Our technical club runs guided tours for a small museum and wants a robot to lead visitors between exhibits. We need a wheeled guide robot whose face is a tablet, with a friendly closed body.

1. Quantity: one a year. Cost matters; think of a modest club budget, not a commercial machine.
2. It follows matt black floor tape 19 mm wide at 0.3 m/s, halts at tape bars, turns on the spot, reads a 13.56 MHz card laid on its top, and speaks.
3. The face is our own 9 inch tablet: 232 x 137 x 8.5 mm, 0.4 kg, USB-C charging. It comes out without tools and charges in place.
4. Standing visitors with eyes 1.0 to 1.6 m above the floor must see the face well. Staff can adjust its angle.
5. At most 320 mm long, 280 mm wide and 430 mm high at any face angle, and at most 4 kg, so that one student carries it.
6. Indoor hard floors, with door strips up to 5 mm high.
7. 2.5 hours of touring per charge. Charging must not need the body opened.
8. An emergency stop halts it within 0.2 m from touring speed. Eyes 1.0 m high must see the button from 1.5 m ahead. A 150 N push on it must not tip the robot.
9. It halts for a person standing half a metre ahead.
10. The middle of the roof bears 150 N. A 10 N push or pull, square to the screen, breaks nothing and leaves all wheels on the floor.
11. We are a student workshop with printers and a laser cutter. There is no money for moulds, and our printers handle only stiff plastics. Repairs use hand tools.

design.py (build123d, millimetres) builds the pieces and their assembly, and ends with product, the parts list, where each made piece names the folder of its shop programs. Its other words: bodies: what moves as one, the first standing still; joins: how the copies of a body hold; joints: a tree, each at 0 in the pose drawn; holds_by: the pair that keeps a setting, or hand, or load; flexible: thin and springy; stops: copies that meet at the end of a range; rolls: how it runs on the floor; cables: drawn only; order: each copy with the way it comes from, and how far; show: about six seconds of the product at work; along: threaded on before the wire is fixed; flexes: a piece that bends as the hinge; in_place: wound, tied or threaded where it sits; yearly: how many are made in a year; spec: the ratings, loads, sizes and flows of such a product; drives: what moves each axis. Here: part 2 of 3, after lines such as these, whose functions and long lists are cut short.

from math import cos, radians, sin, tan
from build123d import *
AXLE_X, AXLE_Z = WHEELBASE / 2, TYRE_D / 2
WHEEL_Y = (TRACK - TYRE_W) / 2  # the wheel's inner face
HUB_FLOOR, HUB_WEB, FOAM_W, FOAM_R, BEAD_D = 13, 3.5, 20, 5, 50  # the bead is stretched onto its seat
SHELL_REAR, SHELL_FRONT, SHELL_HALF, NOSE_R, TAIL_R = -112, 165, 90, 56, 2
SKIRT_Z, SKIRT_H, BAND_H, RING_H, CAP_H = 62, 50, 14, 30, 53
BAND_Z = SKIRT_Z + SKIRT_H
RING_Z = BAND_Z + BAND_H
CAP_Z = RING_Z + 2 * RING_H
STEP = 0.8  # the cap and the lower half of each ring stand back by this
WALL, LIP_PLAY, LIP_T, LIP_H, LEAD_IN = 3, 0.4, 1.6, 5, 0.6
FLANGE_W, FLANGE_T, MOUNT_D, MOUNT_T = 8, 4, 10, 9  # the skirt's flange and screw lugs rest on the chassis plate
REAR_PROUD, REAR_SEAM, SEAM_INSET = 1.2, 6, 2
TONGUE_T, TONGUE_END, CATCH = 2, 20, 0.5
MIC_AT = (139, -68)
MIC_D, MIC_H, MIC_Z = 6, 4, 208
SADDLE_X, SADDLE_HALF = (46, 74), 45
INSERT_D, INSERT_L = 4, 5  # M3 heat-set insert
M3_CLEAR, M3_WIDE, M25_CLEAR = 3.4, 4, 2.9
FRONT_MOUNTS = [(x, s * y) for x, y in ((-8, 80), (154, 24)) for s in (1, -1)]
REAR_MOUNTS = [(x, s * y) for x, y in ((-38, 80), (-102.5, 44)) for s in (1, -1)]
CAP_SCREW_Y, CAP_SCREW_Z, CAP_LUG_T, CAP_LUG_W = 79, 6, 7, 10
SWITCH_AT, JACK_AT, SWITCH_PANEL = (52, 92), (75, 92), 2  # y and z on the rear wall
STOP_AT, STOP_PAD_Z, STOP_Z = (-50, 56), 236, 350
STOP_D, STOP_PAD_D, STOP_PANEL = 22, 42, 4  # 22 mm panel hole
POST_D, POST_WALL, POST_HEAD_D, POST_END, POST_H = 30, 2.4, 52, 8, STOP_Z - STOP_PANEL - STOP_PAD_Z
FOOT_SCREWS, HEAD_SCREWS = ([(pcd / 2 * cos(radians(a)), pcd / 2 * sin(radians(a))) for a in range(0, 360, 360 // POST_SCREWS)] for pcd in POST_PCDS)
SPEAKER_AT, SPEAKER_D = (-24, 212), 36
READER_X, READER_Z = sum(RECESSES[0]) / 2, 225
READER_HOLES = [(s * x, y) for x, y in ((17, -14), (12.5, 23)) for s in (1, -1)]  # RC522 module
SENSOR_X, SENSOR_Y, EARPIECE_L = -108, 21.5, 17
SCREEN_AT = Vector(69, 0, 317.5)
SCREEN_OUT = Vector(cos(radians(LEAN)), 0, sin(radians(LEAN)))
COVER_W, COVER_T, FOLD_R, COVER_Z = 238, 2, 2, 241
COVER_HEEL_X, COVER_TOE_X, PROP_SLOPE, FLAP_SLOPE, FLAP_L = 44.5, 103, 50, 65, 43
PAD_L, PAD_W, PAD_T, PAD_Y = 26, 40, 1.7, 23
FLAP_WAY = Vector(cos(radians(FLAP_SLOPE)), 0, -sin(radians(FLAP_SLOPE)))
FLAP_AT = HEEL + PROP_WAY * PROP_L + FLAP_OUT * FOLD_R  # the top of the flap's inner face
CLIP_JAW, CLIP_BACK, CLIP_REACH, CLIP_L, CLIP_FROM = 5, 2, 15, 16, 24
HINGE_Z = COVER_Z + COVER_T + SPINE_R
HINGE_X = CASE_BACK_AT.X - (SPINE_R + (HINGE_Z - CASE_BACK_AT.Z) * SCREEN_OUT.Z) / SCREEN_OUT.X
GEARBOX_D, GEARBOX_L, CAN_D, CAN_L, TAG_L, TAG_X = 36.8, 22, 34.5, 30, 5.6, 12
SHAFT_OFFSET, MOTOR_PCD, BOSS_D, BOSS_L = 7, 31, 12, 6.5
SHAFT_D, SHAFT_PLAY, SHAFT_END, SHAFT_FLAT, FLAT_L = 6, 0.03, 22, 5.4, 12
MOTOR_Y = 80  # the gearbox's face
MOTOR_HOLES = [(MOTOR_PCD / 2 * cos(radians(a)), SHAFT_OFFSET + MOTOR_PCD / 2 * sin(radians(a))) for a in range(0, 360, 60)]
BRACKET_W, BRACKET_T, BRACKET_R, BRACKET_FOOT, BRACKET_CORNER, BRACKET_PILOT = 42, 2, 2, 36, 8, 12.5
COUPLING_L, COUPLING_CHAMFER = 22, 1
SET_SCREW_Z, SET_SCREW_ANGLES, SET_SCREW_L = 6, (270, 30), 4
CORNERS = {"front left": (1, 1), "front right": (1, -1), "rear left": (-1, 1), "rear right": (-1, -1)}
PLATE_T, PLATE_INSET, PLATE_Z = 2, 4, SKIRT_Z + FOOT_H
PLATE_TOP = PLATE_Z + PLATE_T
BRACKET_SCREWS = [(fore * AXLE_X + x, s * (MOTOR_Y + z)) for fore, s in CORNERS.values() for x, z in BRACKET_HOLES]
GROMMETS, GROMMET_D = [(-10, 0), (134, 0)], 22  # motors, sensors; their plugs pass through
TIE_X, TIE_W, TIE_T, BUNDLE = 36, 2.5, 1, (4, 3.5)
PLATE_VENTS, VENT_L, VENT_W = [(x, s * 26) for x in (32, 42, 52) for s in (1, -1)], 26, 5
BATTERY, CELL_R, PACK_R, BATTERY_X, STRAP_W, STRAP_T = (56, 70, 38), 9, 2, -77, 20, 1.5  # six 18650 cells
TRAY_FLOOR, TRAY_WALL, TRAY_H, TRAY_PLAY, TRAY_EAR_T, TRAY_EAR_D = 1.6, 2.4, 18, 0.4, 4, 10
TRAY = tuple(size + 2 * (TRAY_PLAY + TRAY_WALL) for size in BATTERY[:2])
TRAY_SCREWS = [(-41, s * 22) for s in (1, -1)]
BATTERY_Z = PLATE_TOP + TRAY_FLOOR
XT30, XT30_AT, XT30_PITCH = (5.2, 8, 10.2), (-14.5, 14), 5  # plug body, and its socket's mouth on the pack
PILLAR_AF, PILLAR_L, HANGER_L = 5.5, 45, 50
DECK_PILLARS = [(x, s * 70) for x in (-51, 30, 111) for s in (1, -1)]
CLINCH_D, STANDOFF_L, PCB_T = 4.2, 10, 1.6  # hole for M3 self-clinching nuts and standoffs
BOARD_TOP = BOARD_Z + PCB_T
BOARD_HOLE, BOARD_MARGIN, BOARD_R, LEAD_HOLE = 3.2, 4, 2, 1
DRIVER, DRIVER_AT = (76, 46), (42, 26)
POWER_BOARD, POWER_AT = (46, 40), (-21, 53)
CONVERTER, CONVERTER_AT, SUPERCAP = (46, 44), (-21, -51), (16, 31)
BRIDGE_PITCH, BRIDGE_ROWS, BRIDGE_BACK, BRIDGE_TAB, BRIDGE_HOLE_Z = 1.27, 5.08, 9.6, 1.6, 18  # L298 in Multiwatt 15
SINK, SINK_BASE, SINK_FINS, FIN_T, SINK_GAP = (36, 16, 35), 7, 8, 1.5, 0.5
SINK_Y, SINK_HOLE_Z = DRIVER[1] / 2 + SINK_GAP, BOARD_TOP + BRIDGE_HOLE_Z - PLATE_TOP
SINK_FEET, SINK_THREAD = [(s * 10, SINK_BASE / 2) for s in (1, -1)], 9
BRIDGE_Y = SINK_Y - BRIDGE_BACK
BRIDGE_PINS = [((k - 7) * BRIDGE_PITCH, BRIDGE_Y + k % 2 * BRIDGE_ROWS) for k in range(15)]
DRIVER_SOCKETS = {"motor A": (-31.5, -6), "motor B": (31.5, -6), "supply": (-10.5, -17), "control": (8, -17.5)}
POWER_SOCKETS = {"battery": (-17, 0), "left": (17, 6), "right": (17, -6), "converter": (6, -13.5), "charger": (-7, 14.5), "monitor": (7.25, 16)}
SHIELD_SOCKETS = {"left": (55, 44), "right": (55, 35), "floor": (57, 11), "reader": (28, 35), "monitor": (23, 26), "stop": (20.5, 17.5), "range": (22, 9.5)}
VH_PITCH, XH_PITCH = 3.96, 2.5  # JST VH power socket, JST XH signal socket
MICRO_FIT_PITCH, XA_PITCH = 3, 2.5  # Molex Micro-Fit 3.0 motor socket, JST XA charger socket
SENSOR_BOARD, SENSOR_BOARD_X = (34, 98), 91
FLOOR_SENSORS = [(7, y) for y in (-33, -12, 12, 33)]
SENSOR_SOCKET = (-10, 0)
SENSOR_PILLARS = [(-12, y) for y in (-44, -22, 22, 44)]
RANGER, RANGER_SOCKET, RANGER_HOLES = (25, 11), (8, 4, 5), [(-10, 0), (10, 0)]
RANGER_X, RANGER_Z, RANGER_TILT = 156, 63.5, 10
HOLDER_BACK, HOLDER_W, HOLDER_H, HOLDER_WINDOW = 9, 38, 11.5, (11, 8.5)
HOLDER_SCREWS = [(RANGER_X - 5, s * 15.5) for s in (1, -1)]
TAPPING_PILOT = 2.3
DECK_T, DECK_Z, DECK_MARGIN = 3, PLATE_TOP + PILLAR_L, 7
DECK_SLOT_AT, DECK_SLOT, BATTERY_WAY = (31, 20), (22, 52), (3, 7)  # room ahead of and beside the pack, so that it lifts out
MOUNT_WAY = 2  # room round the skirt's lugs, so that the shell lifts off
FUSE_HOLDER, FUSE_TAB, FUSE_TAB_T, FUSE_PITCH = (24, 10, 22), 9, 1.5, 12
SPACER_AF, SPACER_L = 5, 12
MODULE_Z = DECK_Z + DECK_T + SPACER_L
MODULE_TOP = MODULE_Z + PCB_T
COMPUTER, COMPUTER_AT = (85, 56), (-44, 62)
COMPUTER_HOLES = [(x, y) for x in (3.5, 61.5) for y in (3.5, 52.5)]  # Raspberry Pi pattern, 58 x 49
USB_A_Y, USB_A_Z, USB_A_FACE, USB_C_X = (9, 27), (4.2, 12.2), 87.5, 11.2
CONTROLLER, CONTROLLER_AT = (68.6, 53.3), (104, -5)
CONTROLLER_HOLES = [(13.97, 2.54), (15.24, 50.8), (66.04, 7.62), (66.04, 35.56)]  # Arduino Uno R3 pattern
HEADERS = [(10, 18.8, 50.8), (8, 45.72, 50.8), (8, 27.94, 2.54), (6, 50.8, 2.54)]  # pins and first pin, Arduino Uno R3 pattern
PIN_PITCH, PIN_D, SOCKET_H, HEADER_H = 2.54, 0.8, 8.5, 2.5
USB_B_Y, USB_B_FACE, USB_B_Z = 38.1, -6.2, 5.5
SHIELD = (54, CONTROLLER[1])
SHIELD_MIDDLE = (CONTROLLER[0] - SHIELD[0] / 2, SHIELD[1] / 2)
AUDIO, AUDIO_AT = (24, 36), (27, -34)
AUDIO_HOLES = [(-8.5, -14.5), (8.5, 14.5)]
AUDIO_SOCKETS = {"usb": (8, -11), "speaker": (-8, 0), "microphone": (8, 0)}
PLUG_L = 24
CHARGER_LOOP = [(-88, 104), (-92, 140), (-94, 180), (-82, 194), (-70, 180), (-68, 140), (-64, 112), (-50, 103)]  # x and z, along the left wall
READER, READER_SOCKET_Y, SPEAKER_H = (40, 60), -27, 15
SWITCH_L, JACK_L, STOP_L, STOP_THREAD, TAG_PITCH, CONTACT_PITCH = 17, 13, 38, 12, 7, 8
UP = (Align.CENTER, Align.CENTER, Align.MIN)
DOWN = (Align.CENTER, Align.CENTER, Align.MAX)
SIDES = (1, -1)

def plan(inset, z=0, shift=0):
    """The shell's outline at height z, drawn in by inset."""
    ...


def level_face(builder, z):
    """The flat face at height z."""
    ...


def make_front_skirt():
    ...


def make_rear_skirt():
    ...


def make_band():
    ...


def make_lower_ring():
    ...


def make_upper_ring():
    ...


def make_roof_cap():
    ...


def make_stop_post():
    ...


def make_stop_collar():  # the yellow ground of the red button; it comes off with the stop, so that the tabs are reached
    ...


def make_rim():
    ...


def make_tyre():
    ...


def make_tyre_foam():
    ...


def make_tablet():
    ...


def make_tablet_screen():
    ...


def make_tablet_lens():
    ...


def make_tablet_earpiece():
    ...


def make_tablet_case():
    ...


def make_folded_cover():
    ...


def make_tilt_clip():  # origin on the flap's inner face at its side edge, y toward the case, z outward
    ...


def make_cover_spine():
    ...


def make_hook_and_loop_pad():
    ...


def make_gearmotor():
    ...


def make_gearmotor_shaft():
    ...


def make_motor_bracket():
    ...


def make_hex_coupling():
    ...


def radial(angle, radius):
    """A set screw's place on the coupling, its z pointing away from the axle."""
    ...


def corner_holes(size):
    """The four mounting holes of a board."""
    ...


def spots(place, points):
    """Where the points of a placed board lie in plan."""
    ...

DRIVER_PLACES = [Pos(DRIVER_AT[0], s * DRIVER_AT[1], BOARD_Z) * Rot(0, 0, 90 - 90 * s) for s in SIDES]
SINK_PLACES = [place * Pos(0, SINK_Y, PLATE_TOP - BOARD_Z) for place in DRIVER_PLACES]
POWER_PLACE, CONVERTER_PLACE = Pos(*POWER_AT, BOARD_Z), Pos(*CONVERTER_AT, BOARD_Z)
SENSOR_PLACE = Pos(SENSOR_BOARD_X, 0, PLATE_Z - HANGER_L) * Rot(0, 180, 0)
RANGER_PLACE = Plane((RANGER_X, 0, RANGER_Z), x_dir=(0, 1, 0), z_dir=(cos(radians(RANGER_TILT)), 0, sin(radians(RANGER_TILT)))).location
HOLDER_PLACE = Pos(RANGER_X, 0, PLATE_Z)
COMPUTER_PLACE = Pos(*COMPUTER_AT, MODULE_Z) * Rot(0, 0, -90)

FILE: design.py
CONTROLLER_PLACE = Pos(*CONTROLLER_AT, MODULE_Z) * Rot(0, 0, 90)
SHIELD_PLACE = CONTROLLER_PLACE * Pos(0, 0, PCB_T + SOCKET_H + HEADER_H)
AUDIO_PLACE = Pos(*AUDIO_AT, MODULE_Z)
STANDOFFS = [spot for place, size in ((DRIVER_PLACES[0], DRIVER), (DRIVER_PLACES[1], DRIVER), (POWER_PLACE, POWER_BOARD), (CONVERTER_PLACE, CONVERTER))
             for spot in spots(place, corner_holes(size))]
SPACERS = spots(COMPUTER_PLACE, COMPUTER_HOLES) + spots(CONTROLLER_PLACE, CONTROLLER_HOLES) + spots(AUDIO_PLACE, AUDIO_HOLES)
HANGERS = spots(SENSOR_PLACE, SENSOR_PILLARS)
SINK_SCREWS = [spot for place in SINK_PLACES for spot in spots(place, SINK_FEET)]


def make_chassis_plate():
    with BuildPart() as plate:
        with BuildSketch() as blank:
            add(plan(PLATE_INSET))
            fillet(blank.vertices().group_by(Axis.X)[0], 4)
            for holes, d in ((BRACKET_SCREWS + DECK_PILLARS + HANGERS + HOLDER_SCREWS, M3_CLEAR), (FRONT_MOUNTS + REAR_MOUNTS + SINK_SCREWS, M3_WIDE),
                             (STANDOFFS + TRAY_SCREWS, CLINCH_D), (GROMMETS, GROMMET_D)):
                with Locations(*holes):
                    Circle(d / 2, mode=Mode.SUBTRACT)
            with Locations(*PLATE_VENTS):
                SlotOverall(VENT_L, VENT_W, rotation=90, mode=Mode.SUBTRACT)
            with Locations(*[(BATTERY_X, s * (BATTERY[1] / 2 + STRAP_T)) for s in SIDES]):
                SlotCenterToCenter(STRAP_W + 1, 2 * STRAP_T, mode=Mode.SUBTRACT)
            with GridLocations(2 * TIE_X, BUNDLE[0] + 2 * TIE_T, 2, 2):
                SlotCenterToCenter(TIE_W + 0.5, 2 * TIE_T, mode=Mode.SUBTRACT)
        extrude(amount=PLATE_T)
    return plate.part


def make_deck():
    (rear, half), front = DECK_PILLARS[0], DECK_PILLARS[-1][0]
    with BuildPart() as deck:
        with BuildSketch():
            with Locations(((rear + front) / 2, 0)):
                RectangleRounded(front - rear + 2 * DECK_MARGIN, 2 * (half + DECK_MARGIN), DECK_MARGIN)
            for holes, d in ((DECK_PILLARS, M3_CLEAR), (SPACERS, M25_CLEAR)):
                with Locations(*holes):
                    Circle(d / 2, mode=Mode.SUBTRACT)
            with Locations(DECK_SLOT_AT):
                RectangleRounded(*DECK_SLOT, 8, mode=Mode.SUBTRACT)
            with Locations((BATTERY_X, 0)):
                RectangleRounded(BATTERY[0] + 2 * BATTERY_WAY[0], BATTERY[1] + 2 * BATTERY_WAY[1], 5, mode=Mode.SUBTRACT)
            with Locations(*FRONT_MOUNTS, *REAR_MOUNTS):
                Circle(MOUNT_D / 2 + MOUNT_WAY, mode=Mode.SUBTRACT)
        extrude(amount=DECK_T)
    return deck.part


def make_grommet():
    with BuildPart() as grommet:
        with BuildSketch(Plane.XZ) as section:
            with Locations((GROMMET_D / 2, PLATE_T / 2)):
                RectangleRounded(3, PLATE_T + 3, 0.7)
                Rectangle(3, PLATE_T, align=(Align.MIN, Align.CENTER), mode=Mode.SUBTRACT)
        revolve(axis=Axis.Z)
    return grommet.part


def make_battery_tray():  # it keeps the pack off the plate and takes its push fore and aft
    ears = [(x - BATTERY_X, y) for x, y in TRAY_SCREWS]
    with BuildPart() as tray:
        with BuildSketch():
            RectangleRounded(*TRAY, TRAY_WALL + 1)
        extrude(amount=TRAY_H)
        with BuildSketch():
            for x, y in ears:
                SlotCenterPoint((x - TRAY_EAR_D / 2, y), (x, y), TRAY_EAR_D)
        extrude(amount=TRAY_EAR_T)
        with BuildSketch(Plane.XY.offset(TRAY_FLOOR)):
            RectangleRounded(TRAY[0] - 2 * TRAY_WALL, TRAY[1] - 2 * TRAY_WALL, 1)
        extrude(amount=TRAY_H, mode=Mode.SUBTRACT)
        chamfer(level_face(tray, TRAY_H).inner_wires()[0].edges(), LEAD_IN)
        with Locations(*[(0, s * (BATTERY[1] + STRAP_W) / 2) for s in SIDES]):  # ways for the strap
            Box(STRAP_W + 4, STRAP_W, TRAY_H, align=UP, mode=Mode.SUBTRACT)
        with Locations(*[(x, y, TRAY_EAR_T) for x, y in ears]):
            Hole(M3_CLEAR / 2, TRAY_EAR_T)
    return tray.part


def make_range_sensor_holder():
    seat = Plane(HOLDER_PLACE.inverse() * RANGER_PLACE)
    with BuildPart() as holder:
        Box(2 * HOLDER_BACK, HOLDER_W, HOLDER_H, align=DOWN)
        fillet(holder.edges().filter_by(Axis.Z).group_by(Axis.X)[0], 2)
        split(bisect_by=seat, keep=Keep.BOTTOM)
        with Locations((0, 0, -HOLDER_H)):  # way for the sensor's socket
            Box(2 * HOLDER_BACK, *HOLDER_WINDOW, align=UP, mode=Mode.SUBTRACT)
        with Locations(seat), Locations(*RANGER_HOLES):
            Hole(TAPPING_PILOT / 2)
        with Locations(*[(x - RANGER_X, y) for x, y in HOLDER_SCREWS]):
            Hole(TAPPING_PILOT / 2)
    return holder.part


def make_battery():
    with BuildPart() as pack:
        Box(*BATTERY, align=UP)
        fillet(pack.edges().filter_by(Axis.Y), CELL_R)
        fillet([edge for end in pack.faces().filter_by(Plane.XZ) for edge in end.edges()], PACK_R)
        with Locations((*XT30_AT, BATTERY[2] + XT30[2] / 2)):  # the XT30 socket of its lead, taped down on top
            Box(XT30[0], 12, XT30[2], align=(Align.CENTER, Align.MAX, Align.CENTER))
            Box(XT30[0] - 1.6, 10, XT30[2] - 1.6, mode=Mode.SUBTRACT)
    return pack.part


def make_battery_plug():  # XT30
    with BuildPart() as plug:
        Box(*XT30, align=(Align.CENTER, Align.MIN, Align.CENTER))
        Box(XT30[0] - 1.6, 5, XT30[2] - 1.6, align=(Align.CENTER, Align.MAX, Align.CENTER))
    return plug.part


def make_fuse_holder():
    length, width, height = FUSE_HOLDER
    with BuildPart() as holder:
        with Locations((-FUSE_TAB - length / 2, 0)):
            Box(*FUSE_HOLDER, align=UP)
        fillet(holder.edges().group_by(Axis.Z)[-1], 2)
        with BuildSketch():
            Rectangle(FUSE_TAB, width - 1, align=(Align.MAX, Align.CENTER))
            Circle((width - 1) / 2)
            Circle(M3_CLEAR / 2, mode=Mode.SUBTRACT)
        extrude(amount=FUSE_TAB_T)
    return holder.part


def make_cable_tie():
    with BuildPart() as tie:
        with BuildSketch(Plane.YZ):
            with Locations((0, (PLATE_T - BUNDLE[1]) / 2)):
                RectangleRounded(BUNDLE[0] + 2 * TIE_T, BUNDLE[1] + PLATE_T + 2 * TIE_T, TIE_T)
                Rectangle(BUNDLE[0], BUNDLE[1] + PLATE_T, mode=Mode.SUBTRACT)
        extrude(amount=TIE_W / 2, both=True)
        with Locations((0, 0, PLATE_T)):
            Box(4.5, 4.5, 3.5, align=UP)
    return tie.part


def make_battery_strap():
    width, height = BATTERY[1], BATTERY[2] + TRAY_FLOOR
    with BuildPart() as strap:
        with BuildSketch(Plane.YZ) as loop:
            for grow, mode in ((STRAP_T, Mode.ADD), (0, Mode.SUBTRACT)):
                with BuildSketch(mode=mode) as outline:
                    with Locations((0, (height - PLATE_T) / 2)):
                        Rectangle(width + 2 * grow, height + PLATE_T + 2 * grow)
                    fillet(outline.vertices().group_by(Axis.Y)[-1], PACK_R + grow)
        extrude(amount=STRAP_W / 2, both=True)
    return strap.part


# ---------------------------------------------------------------- boards that are made here, bare

def bare_board(size, holes, centre=(0, 0), pins=(), clips=()):
    with BuildPart() as board:
        with BuildSketch():
            with Locations(centre):
                RectangleRounded(*size, BOARD_R)
            for points, d in ((holes, BOARD_HOLE), (pins, LEAD_HOLE), (clips, 2.5)):
                if points:
                    with Locations(*points):
                        Circle(d / 2, mode=Mode.SUBTRACT)
        extrude(amount=PCB_T)
    return board.part


def header_pins():
    return [(x + k * PIN_PITCH, y) for count, x, y in HEADERS for k in range(count)]


def make_driver_board():
    return bare_board(DRIVER, corner_holes(DRIVER), pins=BRIDGE_PINS)


def make_power_board():
    return bare_board(POWER_BOARD, corner_holes(POWER_BOARD))


def make_sensor_board():
    return bare_board(SENSOR_BOARD, SENSOR_PILLARS, clips=[(x, y + s * 1.9) for x, y in FLOOR_SENSORS for s in SIDES])


def make_shield():
    return bare_board(SHIELD, [], SHIELD_MIDDLE, header_pins())


# ---------------------------------------------------------------- bought electrics

def blocks(z, *rows):
    """Parts standing on a board's face at z: rows of (x, y, length, width, height)."""
    with BuildPart() as parts:
        for x, y, *size in rows:
            with Locations((x, y, z)):
                Box(*size, align=UP)
    return parts.part


def module(size, holes, hole_d, centre=(0, 0)):
    with BuildPart() as board:
        with BuildSketch():
            with Locations(centre):
                RectangleRounded(*size, 3)
            with Locations(*holes):
                Circle(hole_d / 2, mode=Mode.SUBTRACT)
        extrude(amount=PCB_T)
    return board.part


def make_bridge_chip():
    back = BRIDGE_Y + BRIDGE_BACK
    with BuildPart() as chip:
        add(blocks(3.5, (0, back - 2.5, 20, 5, 10.7), (0, back - BRIDGE_TAB / 2, 20, BRIDGE_TAB, 17.5)))
        with Locations(*[(x, y, -PCB_T - 1) for x, y in BRIDGE_PINS]):
            Cylinder(LEAD_HOLE / 2 - 0.05, PCB_T + 5.5, align=UP)
        add(blocks(4, *[(x, y + 2.3, 1, 5.6, 0.6) for x, y in BRIDGE_PINS[::2]]))
        with Locations(Plane.XZ.offset(-back)), Locations((0, BRIDGE_HOLE_Z)):
            Cylinder(1.85, BRIDGE_TAB, align=UP, mode=Mode.SUBTRACT)
    return chip.part


def make_heat_sink():
    width, depth, height = SINK
    pitch = (width - FIN_T) / (SINK_FINS - 1)
    with BuildPart() as sink:
        with BuildSketch():
            Rectangle(width, depth, align=(Align.CENTER, Align.MIN))
            with Locations((0, depth)), GridLocations(pitch, 0, SINK_FINS - 1, 1):
                Rectangle(pitch - FIN_T, 2 * (depth - SINK_BASE), mode=Mode.SUBTRACT)
        extrude(amount=height)
        with Locations(Plane.XZ), Locations((0, SINK_HOLE_Z)):
            Hole(1.5, SINK_BASE)  # M3
        with Locations(*SINK_FEET):
            Cylinder(1.5, SINK_THREAD, align=UP, mode=Mode.SUBTRACT)  # M3
    return sink.part


def make_pin_header(count):
    with BuildPart() as header:
        with Locations(((count - 1) * PIN_PITCH / 2, 0)):
            Box(count * PIN_PITCH, HEADER_H, HEADER_H, align=DOWN)
            with Locations((0, 0, PCB_T + 1.4)), GridLocations(PIN_PITCH, 0, count, 1):
                Cylinder(PIN_D / 2, PCB_T + 1.4 + HEADER_H + 6, align=DOWN)
    return header.part


def make_converter():
    with BuildPart() as converter:
        add(module(CONVERTER, corner_holes(CONVERTER), BOARD_HOLE))
        add(blocks(PCB_T, (-18.5, 0, 8, 10, 10), (18.5, 0, 8, 10, 10), (7, 11, 10, 9, 4.5), (-6, 11, 12, 12, 8)))
        with Locations(*[(s * (SUPERCAP[0] + 0.5) / 2, -10, PCB_T) for s in SIDES]):
            Cylinder(SUPERCAP[0] / 2, SUPERCAP[1], align=UP)
    return converter.part


def make_range_sensor():
    with BuildPart() as sensor:
        add(module(RANGER, RANGER_HOLES, 3.1))
        add(blocks(PCB_T, (0, 0, 4.9, 2.5, 1.6)))
        Box(*RANGER_SOCKET, align=DOWN)
    return sensor.part


def make_computer():
    with BuildPart() as computer:
        add(module(COMPUTER, COMPUTER_HOLES, 2.7, (COMPUTER[0] / 2, COMPUTER[1] / 2)))
        add(blocks(PCB_T, (32.5, 52.5, 51, 5, 8.5), (29, 32.5, 15, 15, 3), (45, 32.5, 10, 14, 1.2), (12, 42, 11, 13, 1.8), (54, 5, 7, 14, 6),
                   (26, 2.5, 7, 8, 3), (39.5, 2.5, 7, 8, 3), (USB_C_X, 2.5, 9, 7.6, 3.2)))
        add(blocks(PCB_T + 3, *[(29, 32.5 + 3.5 * k, 15, 1, 6) for k in range(-2, 3)]))
        add(blocks(PCB_T + 0.35, (USB_C_X, 1.9, 8.3, 6.4, 2.5)), mode=Mode.SUBTRACT)
    return computer.part


def make_computer_usb_socket():
    with BuildPart() as socket:
        add(blocks(0, (-8.75, 0, 17.5, 14, 16)))
        for z in USB_A_Z:
            with Locations((0, 0, z)):
                Box(20, 12, 4.5, mode=Mode.SUBTRACT)  # USB-A
    return socket.part


def make_computer_lan_socket():
    with BuildPart() as socket:
        add(blocks(0, (-10.5, 0, 21, 16, 13.5)))
        add(blocks(2.5, (-7, 0, 14, 11.8, 8.5)), mode=Mode.SUBTRACT)  # RJ45
    return socket.part


def make_controller():
    with BuildPart() as controller:
        add(module(CONTROLLER, CONTROLLER_HOLES, BOARD_HOLE, (CONTROLLER[0] / 2, CONTROLLER[1] / 2)))
        add(blocks(PCB_T, *[(x + (count - 1) * PIN_PITCH / 2, y, count * PIN_PITCH, HEADER_H, SOCKET_H) for count, x, y in HEADERS],
                   (4.5, 8.5, 13, 9, 10.5), (45, 27, 7, 7, 1.2), (22, 30, 10, 4, 1.6), (22, 37, 11, 4.5, 3.5), (5, 49, 6, 6, 3.5)))
        with Locations((18, 10, PCB_T), (25, 10, PCB_T)):
            Cylinder(3.1, 5.5, align=UP)
        with Locations(*[(x, y, PCB_T + SOCKET_H) for x, y in header_pins()]):
            Hole(PIN_D / 2, 7)
    return controller.part


def make_controller_usb_socket():
    with BuildPart() as socket:
        add(blocks(0, (8, 0, 16, 12, 2 * USB_B_Z)))
        with Locations((0, 0, USB_B_Z)):
            Box(18, 8.4, 7.8, mode=Mode.SUBTRACT)  # USB-B
    return socket.part


def make_usb_plug(tongue, grip):
    """Along x, the grip's shoulder at the origin: tongue and grip are (length, width, height)."""
    with BuildPart() as plug:
        Box(*grip, align=(Align.MIN, Align.CENTER, Align.CENTER))
        fillet(plug.edges().filter_by(Axis.X), 2)
        Box(*tongue, align=(Align.MAX, Align.CENTER, Align.CENTER))
    return plug.part


def make_audio_module():
    with BuildPart() as audio:
        add(module(AUDIO, AUDIO_HOLES, 2.7))
        add(blocks(PCB_T, (0, 0, 7, 7, 1.4), (0, 8, 10, 4, 1.6), *[(x, y, 4.5, 8, 6) for x, y in AUDIO_SOCKETS.values()]))
    return audio.part


def make_card_reader():
    with BuildPart() as reader:
        add(module(READER, READER_HOLES, 3.1))
        add(blocks(PCB_T, (0, READER_SOCKET_Y, 20, 2.5, 8.5), (0, -16, 5, 5, 1), (-9, -19, 4.5, 11, 3.5)))
    return reader.part


def make_speaker():
    radius = SPEAKER_D / 2
    with BuildPart() as speaker:
        with BuildSketch(Plane.XZ):
            Polygon((0, 3), (5, 4), (radius - 3, 1), (radius - 2, 0), (radius, 0), (radius, 3), (10, 8), (10, SPEAKER_H), (0, SPEAKER_H), align=None)
        revolve(axis=Axis.Z)
    return speaker.part


def make_microphone():
    with BuildPart() as capsule:
        Cylinder(MIC_D / 2, MIC_H, align=UP)
    return capsule.part


# Panel parts: the panel's face at z = 0, the body below it

def make_main_switch():
    with BuildPart() as switch:
        Box(21, 15, 2, align=UP)
        Box(19, 12.7, 11, align=DOWN)
        with BuildSketch(Plane.XZ):  # sprung clips
            Polygon((-9.5, -8), (9.5, -8), (9.6 + CATCH, -SWITCH_PANEL), (-9.6 - CATCH, -SWITCH_PANEL), align=None)
        extrude(amount=2.5, both=True)
        with Locations(*[(s * TAG_PITCH / 2, 0, -11) for s in SIDES]):
            Box(0.8, 4.8, SWITCH_L - 11, align=DOWN)
    return switch.part


def make_main_switch_rocker():
    with BuildPart() as rocker:
        with BuildSketch(Plane.XZ):
            Polygon((-8, 2), (8, 2), (8, 5), (0, 3), (-8, 2.6), align=None)
        extrude(amount=5, both=True)
    return rocker.part


def make_charging_socket():
    with BuildPart() as jack:
        Cylinder(5, 2, align=UP)
        Cylinder(4, 8, align=DOWN)
        Cylinder(3.25, JACK_L, align=DOWN)
        with Locations((0, 0, 2)):
            Hole(2.8, 9.5)
            Cylinder(1, 9.5, align=DOWN)
    return jack.part


def make_stop_switch():
    with BuildPart() as stop:
        Cylinder(14, 3, align=UP)
        Cylinder(STOP_D / 2, STOP_THREAD, align=DOWN)
        Cylinder(10, STOP_L - 6, align=DOWN)
        with Locations((0, 0, 6 - STOP_L)), GridLocations(TAG_PITCH, CONTACT_PITCH, 2, 2):
            Box(0.8, 4.8, 6, align=DOWN)
    return stop.part


def make_stop_button():
    with BuildPart() as button:
        Cylinder(8, 6, align=UP)
        with Locations((0, 0, 6)):
            Cylinder(16, 7, align=UP)
        fillet(button.edges().group_by(Axis.Z)[-1], 4)
    return button.part


# ---------------------------------------------------------------- fasteners

def make_screw(d, length, head_d, head_h, dome, key=0):
    """A screw with a cross recess, or with a hexagon socket for that key."""
    with BuildPart() as screw:
        Cylinder(head_d / 2, head_h, align=UP)
        fillet(screw.edges().group_by(Axis.Z)[-1], dome)
        Cylinder(d / 2, length, align=DOWN)
        chamfer(screw.edges().group_by(Axis.Z)[0], 0.12 * d)
        with BuildSketch(Plane.XY.offset(head_h)):
            if key:
                RegularPolygon(key / 2, 6, major_radius=False)
            else:
                with PolarLocations(0, 2, angular_range=180):
                    Rectangle(0.9 * d, 0.22 * d)
        extrude(amount=-0.55 * head_h, mode=Mode.SUBTRACT)
    return screw.part


def make_set_screw():
    with BuildPart() as screw:
        Cylinder(1.5, SET_SCREW_L, align=DOWN)
        chamfer(screw.edges().group_by(Axis.Z)[0], 0.36)
        with BuildSketch():
            RegularPolygon(0.75, 6, major_radius=False)
        extrude(amount=-1.2, mode=Mode.SUBTRACT)
    return screw.part


def make_bush(outside, thread, length, align=UP):
    """An insert, a clinch standoff or a ring nut."""
    with BuildPart() as bush:
        Cylinder(outside / 2, length, align=align)
        Hole(thread / 2)
    return bush.part

def make_clinch_nut():
    with BuildPart() as nut:
        Cylinder(3.15, 1.5, align=UP)
        Cylinder(CLINCH_D / 2, 0.9, align=DOWN)
        Hole(1.5)
    return nut.part


def make_hexagon(flats, thread, length):
    """A pillar, a spacer or a nut, tapped through."""
    with BuildPart() as hexagon:
        with BuildSketch():
            RegularPolygon(flats / 2, 6, major_radius=False)
            Circle(thread / 2, mode=Mode.SUBTRACT)
        extrude(amount=length)
    return hexagon.part


# ---------------------------------------------------------------- places

FLIP = Rot(180, 0, 0)
FACE = Plane(SCREEN_AT, x_dir=(0, 1, 0), z_dir=SCREEN_OUT).location
CLIP_PLACES = [Plane(FLAP_AT + FLAP_WAY * (CLIP_FROM + CLIP_L / 2) + Vector(0, s * COVER_W / 2, 0), x_dir=FLAP_WAY * -s, z_dir=(0, s, 0)).location for s in SIDES]
MOTORS = [Plane((fore * AXLE_X, s * MOTOR_Y, AXLE_Z), x_dir=(-s, 0, 0), z_dir=(0, s, 0)).location for fore, s in CORNERS.values()]
WHEELS = [place * Pos(0, 0, WHEEL_Y - MOTOR_Y) for place in MOTORS]
COUPLINGS = [place * Pos(0, 0, HUB_FLOOR - COUPLING_L) for place in WHEELS]
SET_SCREW_TIPS = (SHAFT_FLAT - SHAFT_D / 2, (SHAFT_D - SHAFT_PLAY) / 2)  # one on the shaft's flat, one on its round
READER_PLACE = Pos(READER_X, 0, READER_Z) * Rot(0, 180, 0)
USB_A_PLACES = [COMPUTER_PLACE * Pos(USB_A_FACE, y, PCB_T) for y in USB_A_Y]
USB_B_PLACE = CONTROLLER_PLACE * Pos(USB_B_FACE, USB_B_Y, PCB_T)
PLUG_A_PLACES = [place * Pos(0, 0, USB_A_Z[1]) for place in USB_A_PLACES]
PLUG_B_PLACE = USB_B_PLACE * Pos(0, 0, USB_B_Z) * Rot(0, 0, 180)
PLUG_C_PLACE = COMPUTER_PLACE * Pos(USB_C_X, -1.3, PCB_T + 1.6) * Rot(0, 0, -90)
BATTERY_PLUG_PLACE = Pos(BATTERY_X + XT30_AT[0], XT30_AT[1], BATTERY_Z + BATTERY[2] + XT30[2] / 2)
FUSE_PLACE = Pos(*DECK_PILLARS[0], DECK_Z + DECK_T)


def rear_wall(x, y, z):
    """A place on the rear wall, its z pointing out of the robot."""
    return Plane((x, y, z), x_dir=(0, -1, 0), z_dir=(-1, 0, 0)).location


SWITCH_PLACE, JACK_PLACE = (rear_wall(SHELL_REAR - REAR_PROUD, *at) for at in (SWITCH_AT, JACK_AT))
POST_PLACE, STOP_PLACE = Pos(*STOP_AT, STOP_PAD_Z), Pos(*STOP_AT, STOP_Z)
SPEAKER_PLACE = rear_wall(SHELL_REAR + WALL, *SPEAKER_AT) * FLIP

if __name__ == "__main__":
    rim, tyre, foam, coupling = make_rim(), make_tyre(), make_tyre_foam(), make_hex_coupling()
    motor, shaft, bracket = make_gearmotor(), make_gearmotor_shaft(), make_motor_bracket()
    driver, bridge, sink, header_8 = make_driver_board(), make_bridge_chip(), make_heat_sink(), make_pin_header(8)
    grommet, tie, pad, lens, usb_socket = make_grommet(), make_cable_tie(), make_hook_and_loop_pad(), make_tablet_lens(), make_computer_usb_socket()
    plug_a, tilt_clip = make_usb_plug((10, 12, 4.5), (PLUG_L, 15, 7.5)), make_tilt_clip()
    m3x5, m3x6, set_screw = make_screw(3, 5, 5.6, 2.4, 1.3), make_screw(3, 6, 5.6, 2.4, 1.3), make_set_screw()
    m3x8, m4x10 = make_screw(3, 8, 5.6, 2.4, 1.3), make_screw(4, 10, 7.6, 2.2, 1.9, key=2.5)
    m25x8, tapping = make_screw(2.5, 8, 4.5, 2.5, 0.25, key=2), make_screw(2.9, 9.5, 5.5, 2.4, 1.1)
    insert, standoff, clinch_nut = make_bush(INSERT_D, 3, INSERT_L, DOWN), make_bush(CLINCH_D, 3, STANDOFF_L), make_clinch_nut()
    pillar, hanger, spacer = make_hexagon(PILLAR_AF, 3, PILLAR_L), make_hexagon(PILLAR_AF, 3, HANGER_L), make_hexagon(SPACER_AF, 2.5, SPACER_L)
    assembly = Compound(children=[
        Pos(0, 0, PLATE_Z) * make_chassis_plate(),  # Chassis plate-1
        Pos(0, 0, SKIRT_Z) * make_front_skirt(),  # Front skirt-1
        Pos(0, 0, SKIRT_Z) * make_rear_skirt(),  # Rear skirt-1
        Pos(0, 0, BAND_Z) * make_band(),  # Band-1
        Pos(0, 0, RING_Z) * make_lower_ring(),  # Lower ring-1
        Pos(0, 0, RING_Z + RING_H) * make_upper_ring(),  # Upper ring-1
        Pos(0, 0, CAP_Z) * make_roof_cap(),  # Roof cap-1
        *[Pos(x, y, PLATE_TOP) * FLIP * insert for x, y in FRONT_MOUNTS + REAR_MOUNTS],  # Insert
        *[rear_wall(SHELL_REAR + WALL, s * CAP_SCREW_Y, CAP_Z + CAP_SCREW_Z) * insert for s in SIDES],  # Insert
        *[POST_PLACE * Pos(x, y) * FLIP * insert for x, y in FOOT_SCREWS],  # Insert
        *[POST_PLACE * Pos(x, y, POST_H) * insert for x, y in HEAD_SCREWS],  # Insert
        *[Pos(x, y, PLATE_Z) * FLIP * m3x6 for x, y in FRONT_MOUNTS + REAR_MOUNTS],  # Skirt screw
        *[rear_wall(SHELL_REAR + STEP, s * CAP_SCREW_Y, CAP_Z + CAP_SCREW_Z) * m3x8 for s in SIDES],  # Cap screw
        *[place * bracket for place in MOTORS],  # Motor bracket
        *[Pos(x, y, PLATE_Z - BRACKET_T) * FLIP * clinch_nut for x, y in BRACKET_SCREWS],  # Clinch nut
        *[Pos(x, y, PLATE_Z) * FLIP * clinch_nut for x, y in TRAY_SCREWS],  # Clinch nut
        *[place * motor for place in MOTORS],  # Gearmotor
        *[place * shaft for place in MOTORS],  # Gearmotor shaft
        *[place * Pos(x, y, BRACKET_T) * m3x5 for place in MOTORS for x, y in MOTOR_HOLES],  # Motor screw
        *[Pos(x, y, PLATE_TOP) * m3x6 for x, y in BRACKET_SCREWS],  # Bracket screw
        *[place * coupling for place in COUPLINGS],  # Hex coupling
        *[place * radial(a, tip + SET_SCREW_L) * set_screw for place in COUPLINGS for a, tip in zip(SET_SCREW_ANGLES, SET_SCREW_TIPS)],  # Set screw
        *[place * rim for place in WHEELS],  # Rim
        *[place * tyre for place in WHEELS],  # Tyre
        *[place * foam for place in WHEELS],  # Tyre foam
        *[place * Pos(0, 0, HUB_FLOOR + HUB_WEB) * m4x10 for place in WHEELS],  # Wheel screw
        *[Pos(x, y, PLATE_Z) * grommet for x, y in GROMMETS],  # Grommet
        *[Pos(fore * TIE_X, 0, PLATE_Z) * tie for fore in SIDES],  # Cable tie
        *[Pos(x, y, PLATE_Z) * standoff for x, y in STANDOFFS],  # Standoff
        *[Pos(x, y, PLATE_TOP) * pillar for x, y in DECK_PILLARS],  # Pillar
        *[Pos(x, y, PLATE_Z - HANGER_L) * hanger for x, y in HANGERS],  # Sensor pillar
        *[Pos(x, y, PLATE_Z) * FLIP * m3x8 for x, y in DECK_PILLARS],  # Pillar screw
        *[Pos(x, y, PLATE_TOP) * m3x8 for x, y in HANGERS],  # Pillar screw
        SENSOR_PLACE * make_sensor_board(),  # Sensor board-1
        HOLDER_PLACE * make_range_sensor_holder(),  # Range sensor holder-1
        RANGER_PLACE * make_range_sensor(),  # Range sensor-1
        *[RANGER_PLACE * Pos(x, y, PCB_T) * tapping for x, y in RANGER_HOLES],  # Range sensor screw
        *[Pos(x, y, PLATE_TOP) * tapping for x, y in HOLDER_SCREWS],  # Range sensor screw
        *[place * driver for place in DRIVER_PLACES],  # Driver board
        *[place * Pos(0, 0, PCB_T) * bridge for place in DRIVER_PLACES],  # Bridge chip
        *[place * sink for place in SINK_PLACES],  # Heat sink
        *[place * Pos(0, -BRIDGE_TAB, SINK_HOLE_Z) * Rot(90, 0, 0) * m3x8 for place in SINK_PLACES],  # Sink screw
        *[Pos(x, y, PLATE_Z) * FLIP * m3x8 for x, y in SINK_SCREWS],  # Sink screw
        POWER_PLACE * make_power_board(),  # Power board-1
        CONVERTER_PLACE * make_converter(),  # Converter-1
        *[Pos(x, y, BOARD_TOP) * m3x6 for x, y in STANDOFFS],  # Board screw
        *[SENSOR_PLACE * Pos(x, y, PCB_T) * m3x6 for x, y in SENSOR_PILLARS],  # Board screw
        Pos(BATTERY_X, 0, PLATE_TOP) * make_battery_tray(),  # Battery tray-1
        *[Pos(x, y, PLATE_TOP + TRAY_EAR_T) * m3x8 for x, y in TRAY_SCREWS],  # Tray screw
        Pos(BATTERY_X, 0, BATTERY_Z) * make_battery(),  # Battery-1
        Pos(BATTERY_X, 0, PLATE_TOP) * make_battery_strap(),  # Battery strap-1
        BATTERY_PLUG_PLACE * make_battery_plug(),  # Battery plug-1
        SWITCH_PLACE * make_main_switch(),  # Main switch-1
        SWITCH_PLACE * make_main_switch_rocker(),  # Main switch rocker-1
        JACK_PLACE * make_charging_socket(),  # Charging socket-1
        JACK_PLACE * Pos(0, 0, -REAR_PROUD - WALL) * FLIP * make_hexagon(13, 8, 4),  # Socket nut-1
        Pos(0, 0, DECK_Z) * make_deck(),  # Deck-1
        FUSE_PLACE * make_fuse_holder(),  # Fuse holder-1
        FUSE_PLACE * Pos(0, 0, FUSE_TAB_T) * m3x8,  # Deck screw-1
        *[Pos(x, y, DECK_Z + DECK_T) * m3x8 for x, y in DECK_PILLARS[1:]],  # Deck screw
        *[Pos(x, y, DECK_Z + DECK_T) * spacer for x, y in SPACERS],  # Spacer
        *[Pos(x, y, DECK_Z) * FLIP * m25x8 for x, y in SPACERS],  # Spacer screw
        *[Pos(x, y, MODULE_TOP) * m25x8 for x, y in SPACERS],  # Module screw
        COMPUTER_PLACE * make_computer(),  # Computer-1
        *[place * usb_socket for place in USB_A_PLACES],  # Computer USB socket
        COMPUTER_PLACE * Pos(USB_A_FACE, 45.75, PCB_T) * make_computer_lan_socket(),  # Computer LAN socket-1
        CONTROLLER_PLACE * make_controller(),  # Controller-1
        USB_B_PLACE * make_controller_usb_socket(),  # Controller USB socket-1
        SHIELD_PLACE * make_shield(),  # Shield-1
        SHIELD_PLACE * Pos(*HEADERS[0][1:]) * make_pin_header(10),  # Ten-pin header-1
        *[SHIELD_PLACE * Pos(x, y) * header_8 for _, x, y in HEADERS[1:3]],  # Eight-pin header
        SHIELD_PLACE * Pos(*HEADERS[3][1:]) * make_pin_header(6),  # Six-pin header-1
        AUDIO_PLACE * make_audio_module(),  # Audio module-1
        *[place * plug_a for place in PLUG_A_PLACES],  # USB-A plug
        PLUG_B_PLACE * make_usb_plug((9, 8.4, 7.8), (PLUG_L, 12, 10.5)),  # USB-B plug-1
        PLUG_C_PLACE * make_usb_plug((6.4, 8.3, 2.5), (PLUG_L, 11, 6)),  # USB-C plug-1
        READER_PLACE * make_card_reader(),  # Card reader-1
        *[READER_PLACE * Pos(x, y, PCB_T) * tapping for x, y in READER_HOLES],  # Reader screw
        SPEAKER_PLACE * make_speaker(),  # Speaker-1
        Pos(*MIC_AT, MIC_Z) * make_microphone(),  # Microphone-1
        POST_PLACE * make_stop_post(),  # Stop post-1
        STOP_PLACE * make_stop_collar(),  # Stop collar-1
        *[POST_PLACE * Pos(x, y, -STOP_PANEL) * FLIP * m3x8 for x, y in FOOT_SCREWS],  # Post screw
        *[STOP_PLACE * Pos(x, y) * m3x8 for x, y in HEAD_SCREWS],  # Post screw
        STOP_PLACE * make_stop_switch(),  # Emergency stop-1
        STOP_PLACE * Pos(0, 0, 3) * make_stop_button(),  # Emergency stop button-1
        STOP_PLACE * Pos(0, 0, -STOP_PANEL) * FLIP * make_bush(28, STOP_D, 6),  # Stop ring nut-1
        *[Pos(sum(SADDLE_X) / 2, s * PAD_Y, COVER_Z - PAD_T) * pad for s in SIDES],  # Hook-and-loop pad
        Pos(COVER_TOE_X, 0, COVER_Z) * make_folded_cover(),  # Folded cover-1
        Pos(HINGE_X, 0, HINGE_Z) * make_cover_spine(),  # Cover spine-1
        *[place * tilt_clip for place in CLIP_PLACES],  # Tilt clip
        FACE * make_tablet_case(),  # Tablet case-1
        FACE * make_tablet(),  # Tablet-1
        FACE * make_tablet_screen(),  # Tablet screen-1
        *[FACE * Pos(SENSOR_X, s * SENSOR_Y) * lens for s in SIDES],  # Tablet lens
        FACE * Pos(SENSOR_X, 0) * make_tablet_earpiece(),  # Tablet earpiece-1
    ])


# ---------------------------------------------------------------- wiring

def point(place, x=0, y=0, z=0):
    return (place * Pos(x, y, z)).position


def cable(d, colour, *points):
    """A cable on the frame through the points; it leaves its two ends straight."""
    points = [Vector(p) for p in points]
    legs = [(b - a) / (b - a).length ** 2 for a, b in zip(points, points[1:])]
    ways = [way.normalized() for way in (legs[0], *(a + b for a, b in zip(legs, legs[1:])), legs[-1])]
    return {"d": d, "finish": f"{colour} plastic", "through": [["frame", [round(v, 1) for v in p], [round(v, 2) for v in way]] for p, way in zip(points, ways)]}


def upright(place, x, y, rise, z=PCB_T):
    """A lead that stands on a board's socket: its end, and a point so far above."""
    return [point(place, x, y, z), point(place, x, y, z + rise)]


def pole(place, socket, sign, rise=14, along_x=False, pitch=VH_PITCH):
    """The lead on the plus (1) or minus (-1) pin of a two-pole socket."""
    step = -sign * pitch / 2
    return upright(place, socket[0] + step * along_x, socket[1] + step * (not along_x), rise)


def motor_leads():
    """Under the plate through a tie to the middle grommet. Red joins the front tag to pin 1, so that both motors of a side turn the same way."""
    for place, (fore, s) in zip(MOTORS, CORNERS.values()):
        socket, turned = ("motor B", 1) if fore == s else ("motor A", -1)
        for sign, colour in POLES:
            tag = point(place, -s * sign * TAG_X, SHAFT_OFFSET, -GEARBOX_L - CAN_L - TAG_L)
            end = pole(DRIVER_PLACES[s < 0], DRIVER_SOCKETS[socket], sign * turned, pitch=MICRO_FIT_PITCH)
            y, z, x = 0.9 * s, PLATE_Z - 1.75 + 0.85 * sign, GROMMETS[0][0] + fore * (2.5 + sign)
            yield cable(1.6, colour, tag, (tag.X, s * 16, tag.Z), (tag.X - fore * 8, s * 4, tag.Z + 6), (fore * (TIE_X + 8), y, z - 1), (fore * TIE_X, y, z),
                        (fore * (TIE_X - 6), y, z - 0.5), (GROMMETS[0][0] + fore * 12, y, z - 3), (x, 2 * y, PLATE_TOP + 4), (x, 3 * y, PLATE_TOP + 18),
                        ((x + end[1].X) / 2, (y + end[1].Y) / 2, BOARD_TOP + 24), *end[::-1])


def stop_lead(tag, contact):
    """From a tag (1 or -1) of one of the stop's two contacts down through the post, to under the roof."""
    depths = (STOP_L, STOP_L + 15, POST_H, POST_H + CAP_H / 2)
    return [point(STOP_PLACE, tag * TAG_PITCH / 2, contact * CONTACT_PITCH / 2, -depth) for depth in depths]


def supply_leads():
    """The switch and the stop take push-on tabs. The charging socket's leads stand in a loop, so that the shell lifts clear and is set down before their plug is drawn."""
    switch = [[point(SWITCH_PLACE, s * TAG_PITCH / 2, 0, -SWITCH_L - out) for out in (0, 5)] for s in SIDES]
    stop = [stop_lead(s, -1) for s in SIDES]
    plus, minus = ([point(BATTERY_PLUG_PLACE, 0, XT30[1] + out, s * XT30_PITCH / 2) for out in (0, 5)] for s in SIDES)
    fuse = [upright(FUSE_PLACE, -FUSE_TAB - FUSE_HOLDER[0] / 2 - s * FUSE_PITCH / 2, 0, -4, 0) for s in SIDES]
    switched, ground, pack = (upright(POWER_PLACE, POWER_SOCKETS["battery"][0], POWER_SOCKETS["battery"][1] + k * VH_PITCH, 12) for k in (-1, 0, 1))
    yield cable(2.6, "red", *plus, (-93, 44, 114), (-89, 58, 103), (-80, 68, 107), *fuse[0][::-1])
    yield cable(2.6, "red", *fuse[1], (-68, 66, 100), (-80, 58, 93), *switch[1][::-1])
    yield cable(2.6, "red", *switch[0], (-74, 45, 101), (-66, 41, 124), (-60, 44, 160), (-25, 68, 170), (24, 72, 176), (42, 58, 183), (24, 44, 190), (-32, 50, 194), *stop[0][::-1])
    yield cable(2.6, "red", *stop[1], (-42, 42, 188), (-16, 28, 184), (24, 20, 184), (40, 34, 179), (22, 50, 172), (-45, 52, 166), (-82, 60, 150), (-88, 60, 124), (-72, 58, 112), (-50, 50, 106),
                *switched[::-1])
    yield cable(2.6, "black", *minus, (-86, 42, 112), (-66, 50, 102), (-48, 53, 101), *ground[::-1])
    yield cable(2.6, "red", *[p + (0, 0, -2) for p in switch[1]], (-72, 58, 90), (-59, 58, 97), (-48, 57, 101), *pack[::-1])
    for sign, colour in POLES:
        jack = [point(JACK_PLACE, -2 * sign, 0, -JACK_L - out) for out in (0, 5)]
        yield cable(1.6, colour, *jack, *[(x, 79 + sign, z) for x, z in CHARGER_LOOP], (-36, 73 + sign, 104 - sign),
                    *pole(POWER_PLACE, POWER_SOCKETS["charger"], sign, along_x=True, pitch=XA_PITCH)[::-1])
    for sign, colour in POLES:
        high = BOARD_TOP + 27 + 1.5 * sign
        yield cable(2, colour, *pole(POWER_PLACE, POWER_SOCKETS["left"], sign), (6, 44, high), (18, 18, high), *pole(DRIVER_PLACES[0], DRIVER_SOCKETS["supply"], sign, along_x=True)[::-1])
        yield cable(2, colour, *pole(POWER_PLACE, POWER_SOCKETS["right"], sign), (3, 34, high), (18, 6, high), (44, -4, high), *pole(DRIVER_PLACES[1], DRIVER_SOCKETS["supply"], sign, along_x=True)[::-1])
        yield cable(2, colour, *pole(POWER_PLACE, POWER_SOCKETS["converter"], sign, along_x=True), (-14, 28, high - 2), (-14, -12, high - 2), (-6, -36, high),
                    *upright(CONVERTER_PLACE, 18.5, 2.5 * sign, 6, PCB_T + 10)[::-1])
    yield cable(3.5, "white", *upright(CONVERTER_PLACE, -18.5, 0, 3, PCB_T + 10), (-36, -34, 111), (-28, 8, 112), (-42, 40, 110), (-66, 51, 107), (-77, 51, 107), (-87, 51, 111), (-91, 51, 121), (-87, 51, 131),
                point(PLUG_C_PLACE, PLUG_L + 8), point(PLUG_C_PLACE, PLUG_L))


def signal_leads():
    """The roof's leads lie in loops, so that the cap lifts clear before they are unplugged."""
    shield = {name: upright(SHIELD_PLACE, *at, 12) for name, at in SHIELD_SOCKETS.items()}
    audio = {name: upright(AUDIO_PLACE, *at, 8, PCB_T + 6) for name, at in AUDIO_SOCKETS.items()}
    plug_a = [[point(place, PLUG_L), point(place, PLUG_L + 5)] for place in PLUG_A_PLACES]
    high, (slot_x, slot_y), (hole_x, _) = shield["left"][1].Z + 13, DECK_SLOT_AT, GROMMETS[1]
    yield cable(4, "blue", *plug_a[1], (4, -74, 145), (46, -70, 141), point(PLUG_B_PLACE, PLUG_L + 10), point(PLUG_B_PLACE, PLUG_L))
    yield cable(3, "black", *plug_a[0], (-24, -72, 154), (6, -70, 162), (26, -54, 162), *audio["usb"][::-1])
    yield cable(3.5, "grey", *shield["left"], (47, 43, high - 3), (slot_x + 2, slot_y + 12, 152), (slot_x + 4, slot_y + 4, DECK_Z + 2), (44, 13, 108),
                *upright(DRIVER_PLACES[0], *DRIVER_SOCKETS["control"], 14)[::-1])
    yield cable(3.5, "grey", *shield["right"], (54, 28, high + 2), (slot_x + 4, slot_y - 10, 152), (slot_x + 2, slot_y - 18, DECK_Z), *upright(DRIVER_PLACES[1], *DRIVER_SOCKETS["control"], 14)[::-1])
    yield cable(3, "grey", *shield["monitor"], (66, 22, high + 5), (40, 36, high), (slot_x - 2, slot_y + 18, 146), (slot_x - 4, slot_y + 18, DECK_Z + 2), (16, 44, 112), (-4, 64, 108),
                *upright(POWER_PLACE, *POWER_SOCKETS["monitor"], 14)[::-1])
    yield cable(3.5, "grey", *shield["floor"], (108, 40, high), (hole_x - 1, 12, 148), (hole_x, 2, PLATE_TOP + 20), (hole_x - 3, 2, PLATE_Z - 6),
                (hole_x - 16, 0, PLATE_Z - 22), *upright(SENSOR_PLACE, *SENSOR_SOCKET, -12, 0)[::-1])
    yield cable(2.5, "grey", *shield["range"], (110, 10, high), (hole_x - 4, -3, 148), (hole_x, -3, PLATE_TOP + 20), (hole_x + 1, -3, PLATE_Z), (hole_x + 7, -1, RANGER_Z - 1),
                *upright(RANGER_PLACE, 0, 0, -3, -RANGER_SOCKET[2])[::-1])
    yield cable(3.5, "grey", *shield["reader"], (86, 24, 188), (124, 10, 200), (116, -22, 202), (60, -20, 190), (-30, -26, 188), *upright(READER_PLACE, 0, READER_SOCKET_Y, 8, PCB_T + 8.5)[::-1])
    for s in SIDES:
        way = [(96, 20, 178), (126, 36, 188), (96, 62, 194), (10, 62, 198), (-34, 60, 198)]
        yield cable(1.4, "yellow", *pole(SHIELD_PLACE, SHIELD_SOCKETS["stop"], s, along_x=True, pitch=XH_PITCH), *[Vector(p) + (0, 0, s) for p in way], *stop_lead(s, 1)[::-1])
    for sign, colour in POLES:
        tag = point(SPEAKER_PLACE, 5 * sign, 0, SPEAKER_H)
        way = [*audio["speaker"], (34, -40, 174), (76, -46, 184), (78, -70, 190), (20, -72, 192), (-56, -48, 204)]
        yield cable(1.4, colour, *[Vector(p) + (0, sign, 0) for p in way], tag + (8, 0, 0), tag)
        way = [*audio["microphone"], (18, -28, 168), (-32, -32, 170), (-34, -58, 174), (40, -60, 178), (126, -62, 180), (*MIC_AT, MIC_Z - 10), (*MIC_AT, MIC_Z)]
        yield cable(1.2, colour, *[Vector(p) + (0, sign, 0) for p in way])


# ---------------------------------------------------------------- product

POLES = ((1, "red"), (-1, "black"))
IVORY, BLACK = "#e8e4d8 plastic", "#16181c plastic"
GEARMOTOR = "DC gear motor 37D, 30:1, 12 V 300 rpm, 4 ohm, rated 1 A 0.2 N m, stall 3 A 0.7 N m"
TABLET = "9 inch tablet 232 x 137 x 8.5 with its own protected cell"
LINUX_BOARD = "Raspberry Pi 4 single-board computer 5 V 6 W with heat sink"
UNO = "Arduino Uno R3 controller board 5 V 0.3 W"
STOP = "emergency stop switch 22 mm, latching, two normally closed contacts, 12 V 10 A"
ROCKER = "snap-in rocker switch 21 x 15, 12 V 16 A"
ABOVE, BELOW, BEHIND, AHEAD = [0, 0, 1], [0, 0, -1], [-1, 0, 0], [1, 0, 0]


def copies(name, count, first=1):
    return [f"{name}-{k}" for k in range(first, first + count)]


def made(name, material, finish):
    return {name: {"folder": name.lower().replace(" ", "_"), "material": material, "finish": finish}}


def bought(what, finish, grams, **more):
    return {"bought": what, "finish": finish, "grams": grams, **more}


def tapped(d, pitch, start, end, male=False):
    return {"male": male, "d": d, "pitch": pitch, "from": list(start), "to": list(end)}


def put(names, way=None, travel=30):
    step = {"put": [names] if isinstance(names, str) else names}
    return {**step, "from": [round(v, 4) for v in way], "travel": travel} if way else step


def swung(names, path, at=None, angle=0):
    """A step that leaves its place by straight moves, after turning about a line across the robot if there is one."""
    step = {**put(names), "path": [[round(v, 4) for v in move] for move in path]}
    return {**step, "turn": {"at": [round(v, 4) for v in at], "axis": [0, 1, 0], "angle": angle}} if angle else step


def group(name, *steps):
    return {"group": name, "steps": list(steps)}


def drive_steps():
    """Each motor goes onto its bracket on the bench, and the two under the plate."""
    for k, (name, (fore, s)) in enumerate(CORNERS.items(), 1):
        out, place = [0, s, 0], COUPLINGS[k - 1]
        yield group(f"{name} drive", put(f"Motor bracket-{k}"), put(copies("Clinch nut", 4, 4 * k - 3), BELOW, 10),
                    put([f"Gearmotor-{k}", f"Gearmotor shaft-{k}"], [0, -s, 0], 65), put(copies("Motor screw", 6, 6 * k - 5), out),
                    put(f"Hex coupling-{k}", out), *[put(f"Set screw-{2 * k - 1 + n}", Plane(place * radial(a, 0)).z_dir, 15) for n, a in enumerate(SET_SCREW_ANGLES)])
        yield put(f"@{name} drive", BELOW, 60)
        yield put(copies("Bracket screw", 4, 4 * k - 3), ABOVE, 60)


def wheel_steps():
    for k, (name, (fore, s)) in enumerate(CORNERS.items(), 1):
        yield group(f"{name} wheel", put(f"Tyre-{k}"), put(f"Tyre foam-{k}", [0, -s, 0], 35), put(f"Rim-{k}", [0, s, 0], 35))
        yield put(f"@{name} wheel", [0, s, 0])
        yield put(f"Wheel screw-{k}", [0, s, 0])


def driver_steps():
    for k, s in enumerate(SIDES, 1):
        yield group(f"bridge {k}", put(f"Heat sink-{k}"), put(f"Bridge chip-{k}", [0, -s, 0]), put(f"Sink screw-{k}", [0, -s, 0]))
        yield group(f"driver {k}", put(f"Driver board-{k}"), put(f"@bridge {k}", ABOVE))
        yield put(f"@driver {k}", ABOVE, 50)
        yield put(copies("Sink screw", 2, 2 * k + 1), BELOW)


TRAY_NUTS = copies("Clinch nut", len(TRAY_SCREWS), len(BRACKET_SCREWS) + 1)
HEADER_COPIES = ["Ten-pin header-1", "Eight-pin header-1", "Eight-pin header-2", "Six-pin header-1"]
TABLET_COPIES = ["Tablet-1", "Tablet screen-1", "Tablet lens-1", "Tablet lens-2", "Tablet earpiece-1"]

product = {
    "name": "Wheeled museum guide robot with a tablet face",
    "yearly": 1,
    "pieces": {
        **made("Front skirt", "PLA", IVORY), **made("Rear skirt", "PLA", IVORY), **made("Band", "PLA", "#d2d3cf plastic"),
        **made("Lower ring", "PLA", IVORY), **made("Upper ring", "PLA", IVORY), **made("Roof cap", "PA12", "#f1efe7 plastic"),
        **made("Chassis plate", "aluminium 5052-H32", "aluminium"), **made("Deck", "acrylic", "clear"), **made("Battery tray", "PLA", IVORY),
        **made("Motor bracket", "steel DC01", "zinc steel"), **made("Hex coupling", "brass C360", "brass"), **made("Rim", "PA12", "#0b57c2 plastic"),
        **made("Driver board", "FR4", "#c0201c plastic"), **made("Power board", "FR4", "green plastic"),
        **made("Sensor board", "FR4", "black plastic"), **made("Shield", "FR4", "blue plastic"),
        **made("Stop post", "PLA", IVORY), **made("Stop collar", "PLA", "#f2c511 plastic"), **made("Range sensor holder", "PLA", BLACK),
        **made("Tablet case", "PA12", BLACK), **made("Folded cover", "ABS", BLACK), **made("Tilt clip", "PLA", BLACK),
        "Cover spine": {"folder": "cover_spine", "material": "fabric", "finish": "black fabric", "flexible": True},
        "Gearmotor": bought(GEARMOTOR, "steel", 165, threads=[tapped(3, 0.5, (x, y, 0), (x, y, -4)) for x, y in MOTOR_HOLES]),
        "Gearmotor shaft": bought(GEARMOTOR, "steel", 10),
        "Tyre": bought("model-car tyre 80 x 30 for a 52 mm rim", "black rubber", 36, material="rubber"),
        "Tyre foam": bought("foam insert for an 80 x 30 tyre", "grey foam", 2, material="foam"),
        "Grommet": bought("rubber grommet for a 22 mm hole in 2 mm sheet", "black rubber", 1, material="rubber"),
        "Cable tie": bought("cable tie 2.5 x 100, cut off", "black plastic", 0.1, material="PA6"),
        "Battery": bought("lithium-ion pack 3S2P 18650, 11.1 V 5.2 Ah, with 15 A protection board, thermistor and XT30 socket", "#2a6fd0 plastic", 290),
        "Battery plug": bought("XT30 plug, 15 A", "yellow plastic", 1),
        "Fuse holder": bought("in-line holder with cap and screw tab, 10 A mini blade fuse", "black plastic", 7),
        "Battery strap": bought("hook-and-loop battery strap 20 x 300", "black fabric", 4, material="fabric"),
        "Main switch": bought(ROCKER, "black plastic", 4, material="PA6"), "Main switch rocker": bought(ROCKER, "black plastic", 1, material="PA6"),
        "Charging socket": {"bought": "JACK 5.5x2.1"},
        "Emergency stop": bought(STOP, "black plastic", 24, threads=[tapped(STOP_D, 1, (0, 0, 0), (0, 0, -STOP_THREAD), male=True)]),
        "Emergency stop button": bought(STOP, "red plastic", 6),
        "Stop ring nut": bought("knurled panel ring nut M22x1", "black plastic", 2, threads=[tapped(STOP_D, 1, (0, 0, 0), (0, 0, 6))]),
        "Converter": bought("step-down converter module 12 V to a fixed 5 V 5 A, with supercapacitor hold-up 2 x 35 F and a blocked input", "#1d4f9c plastic", 45),
        "Range sensor": bought("VL53L1X time-of-flight range sensor module 25 x 11, I2C, 5 V 0.1 W", "black plastic", 1.5),
        "Bridge chip": bought("L298N dual H-bridge chip, Multiwatt 15 vertical, 2 A a channel", "black plastic", 5),

        "Heat sink": bought("extruded heat sink 36 x 16 x 35 with three M3 holes", "black anodised aluminium", 33, material="aluminium 6063-T6",
                            threads=[tapped(3, 0.5, (0, 0, SINK_HOLE_Z), (0, SINK_BASE, SINK_HOLE_Z)), *[tapped(3, 0.5, (x, y, 0), (x, y, SINK_THREAD)) for x, y in SINK_FEET]]),
        "Computer": bought(LINUX_BOARD, "#1c7a3a plastic", 38), "Computer USB socket": bought(LINUX_BOARD, "steel", 4), "Computer LAN socket": bought(LINUX_BOARD, "steel", 5),
        "Controller": bought(UNO, "#14508c plastic", 22), "Controller USB socket": bought(UNO, "steel", 3),
        "Ten-pin header": bought("pin header 1 x 10, 2.54 pitch", "black plastic", 0.7), "Eight-pin header": bought("pin header 1 x 8, 2.54 pitch", "black plastic", 0.6),
        "Six-pin header": bought("pin header 1 x 6, 2.54 pitch", "black plastic", 0.4),
        "Audio module": bought("USB audio module 5 V with 2 W amplifier and microphone input", "#14508c plastic", 6),
        "USB-A plug": bought("USB-A plug moulded on its lead", "black plastic", 6), "USB-B plug": bought("USB-B plug moulded on its lead", "blue plastic", 6),
        "USB-C plug": bought("USB-C plug moulded on its lead", "white plastic", 3),
        "Card reader": bought("RC522 RFID reader module 13.56 MHz, 3.3 V 0.1 W", "#14508c plastic", 8),
        "Speaker": bought("speaker 36 mm, 4 ohm 2 W", "black plastic", 22), "Microphone": bought("electret microphone capsule 6 mm", "aluminium", 0.4),
        "Hook-and-loop pad": bought("self-adhesive mushroom-head hook-and-loop pad 26 x 40, 20 N/cm2, both halves", "black fabric", 1, material="fabric"),
        "Tablet": bought(TABLET, "#eeeef2 plastic", 330), "Tablet screen": bought(TABLET, "#06282b plastic", 70),
        "Tablet lens": bought(TABLET, "black plastic", 0.02), "Tablet earpiece": bought(TABLET, "black plastic", 0.05),
        "Pillar": bought("brass hexagon pillar M3 x 45", "brass", 7.5, material="brass C360", threads=[tapped(3, 0.5, (0, 0, 0), (0, 0, PILLAR_L))]),
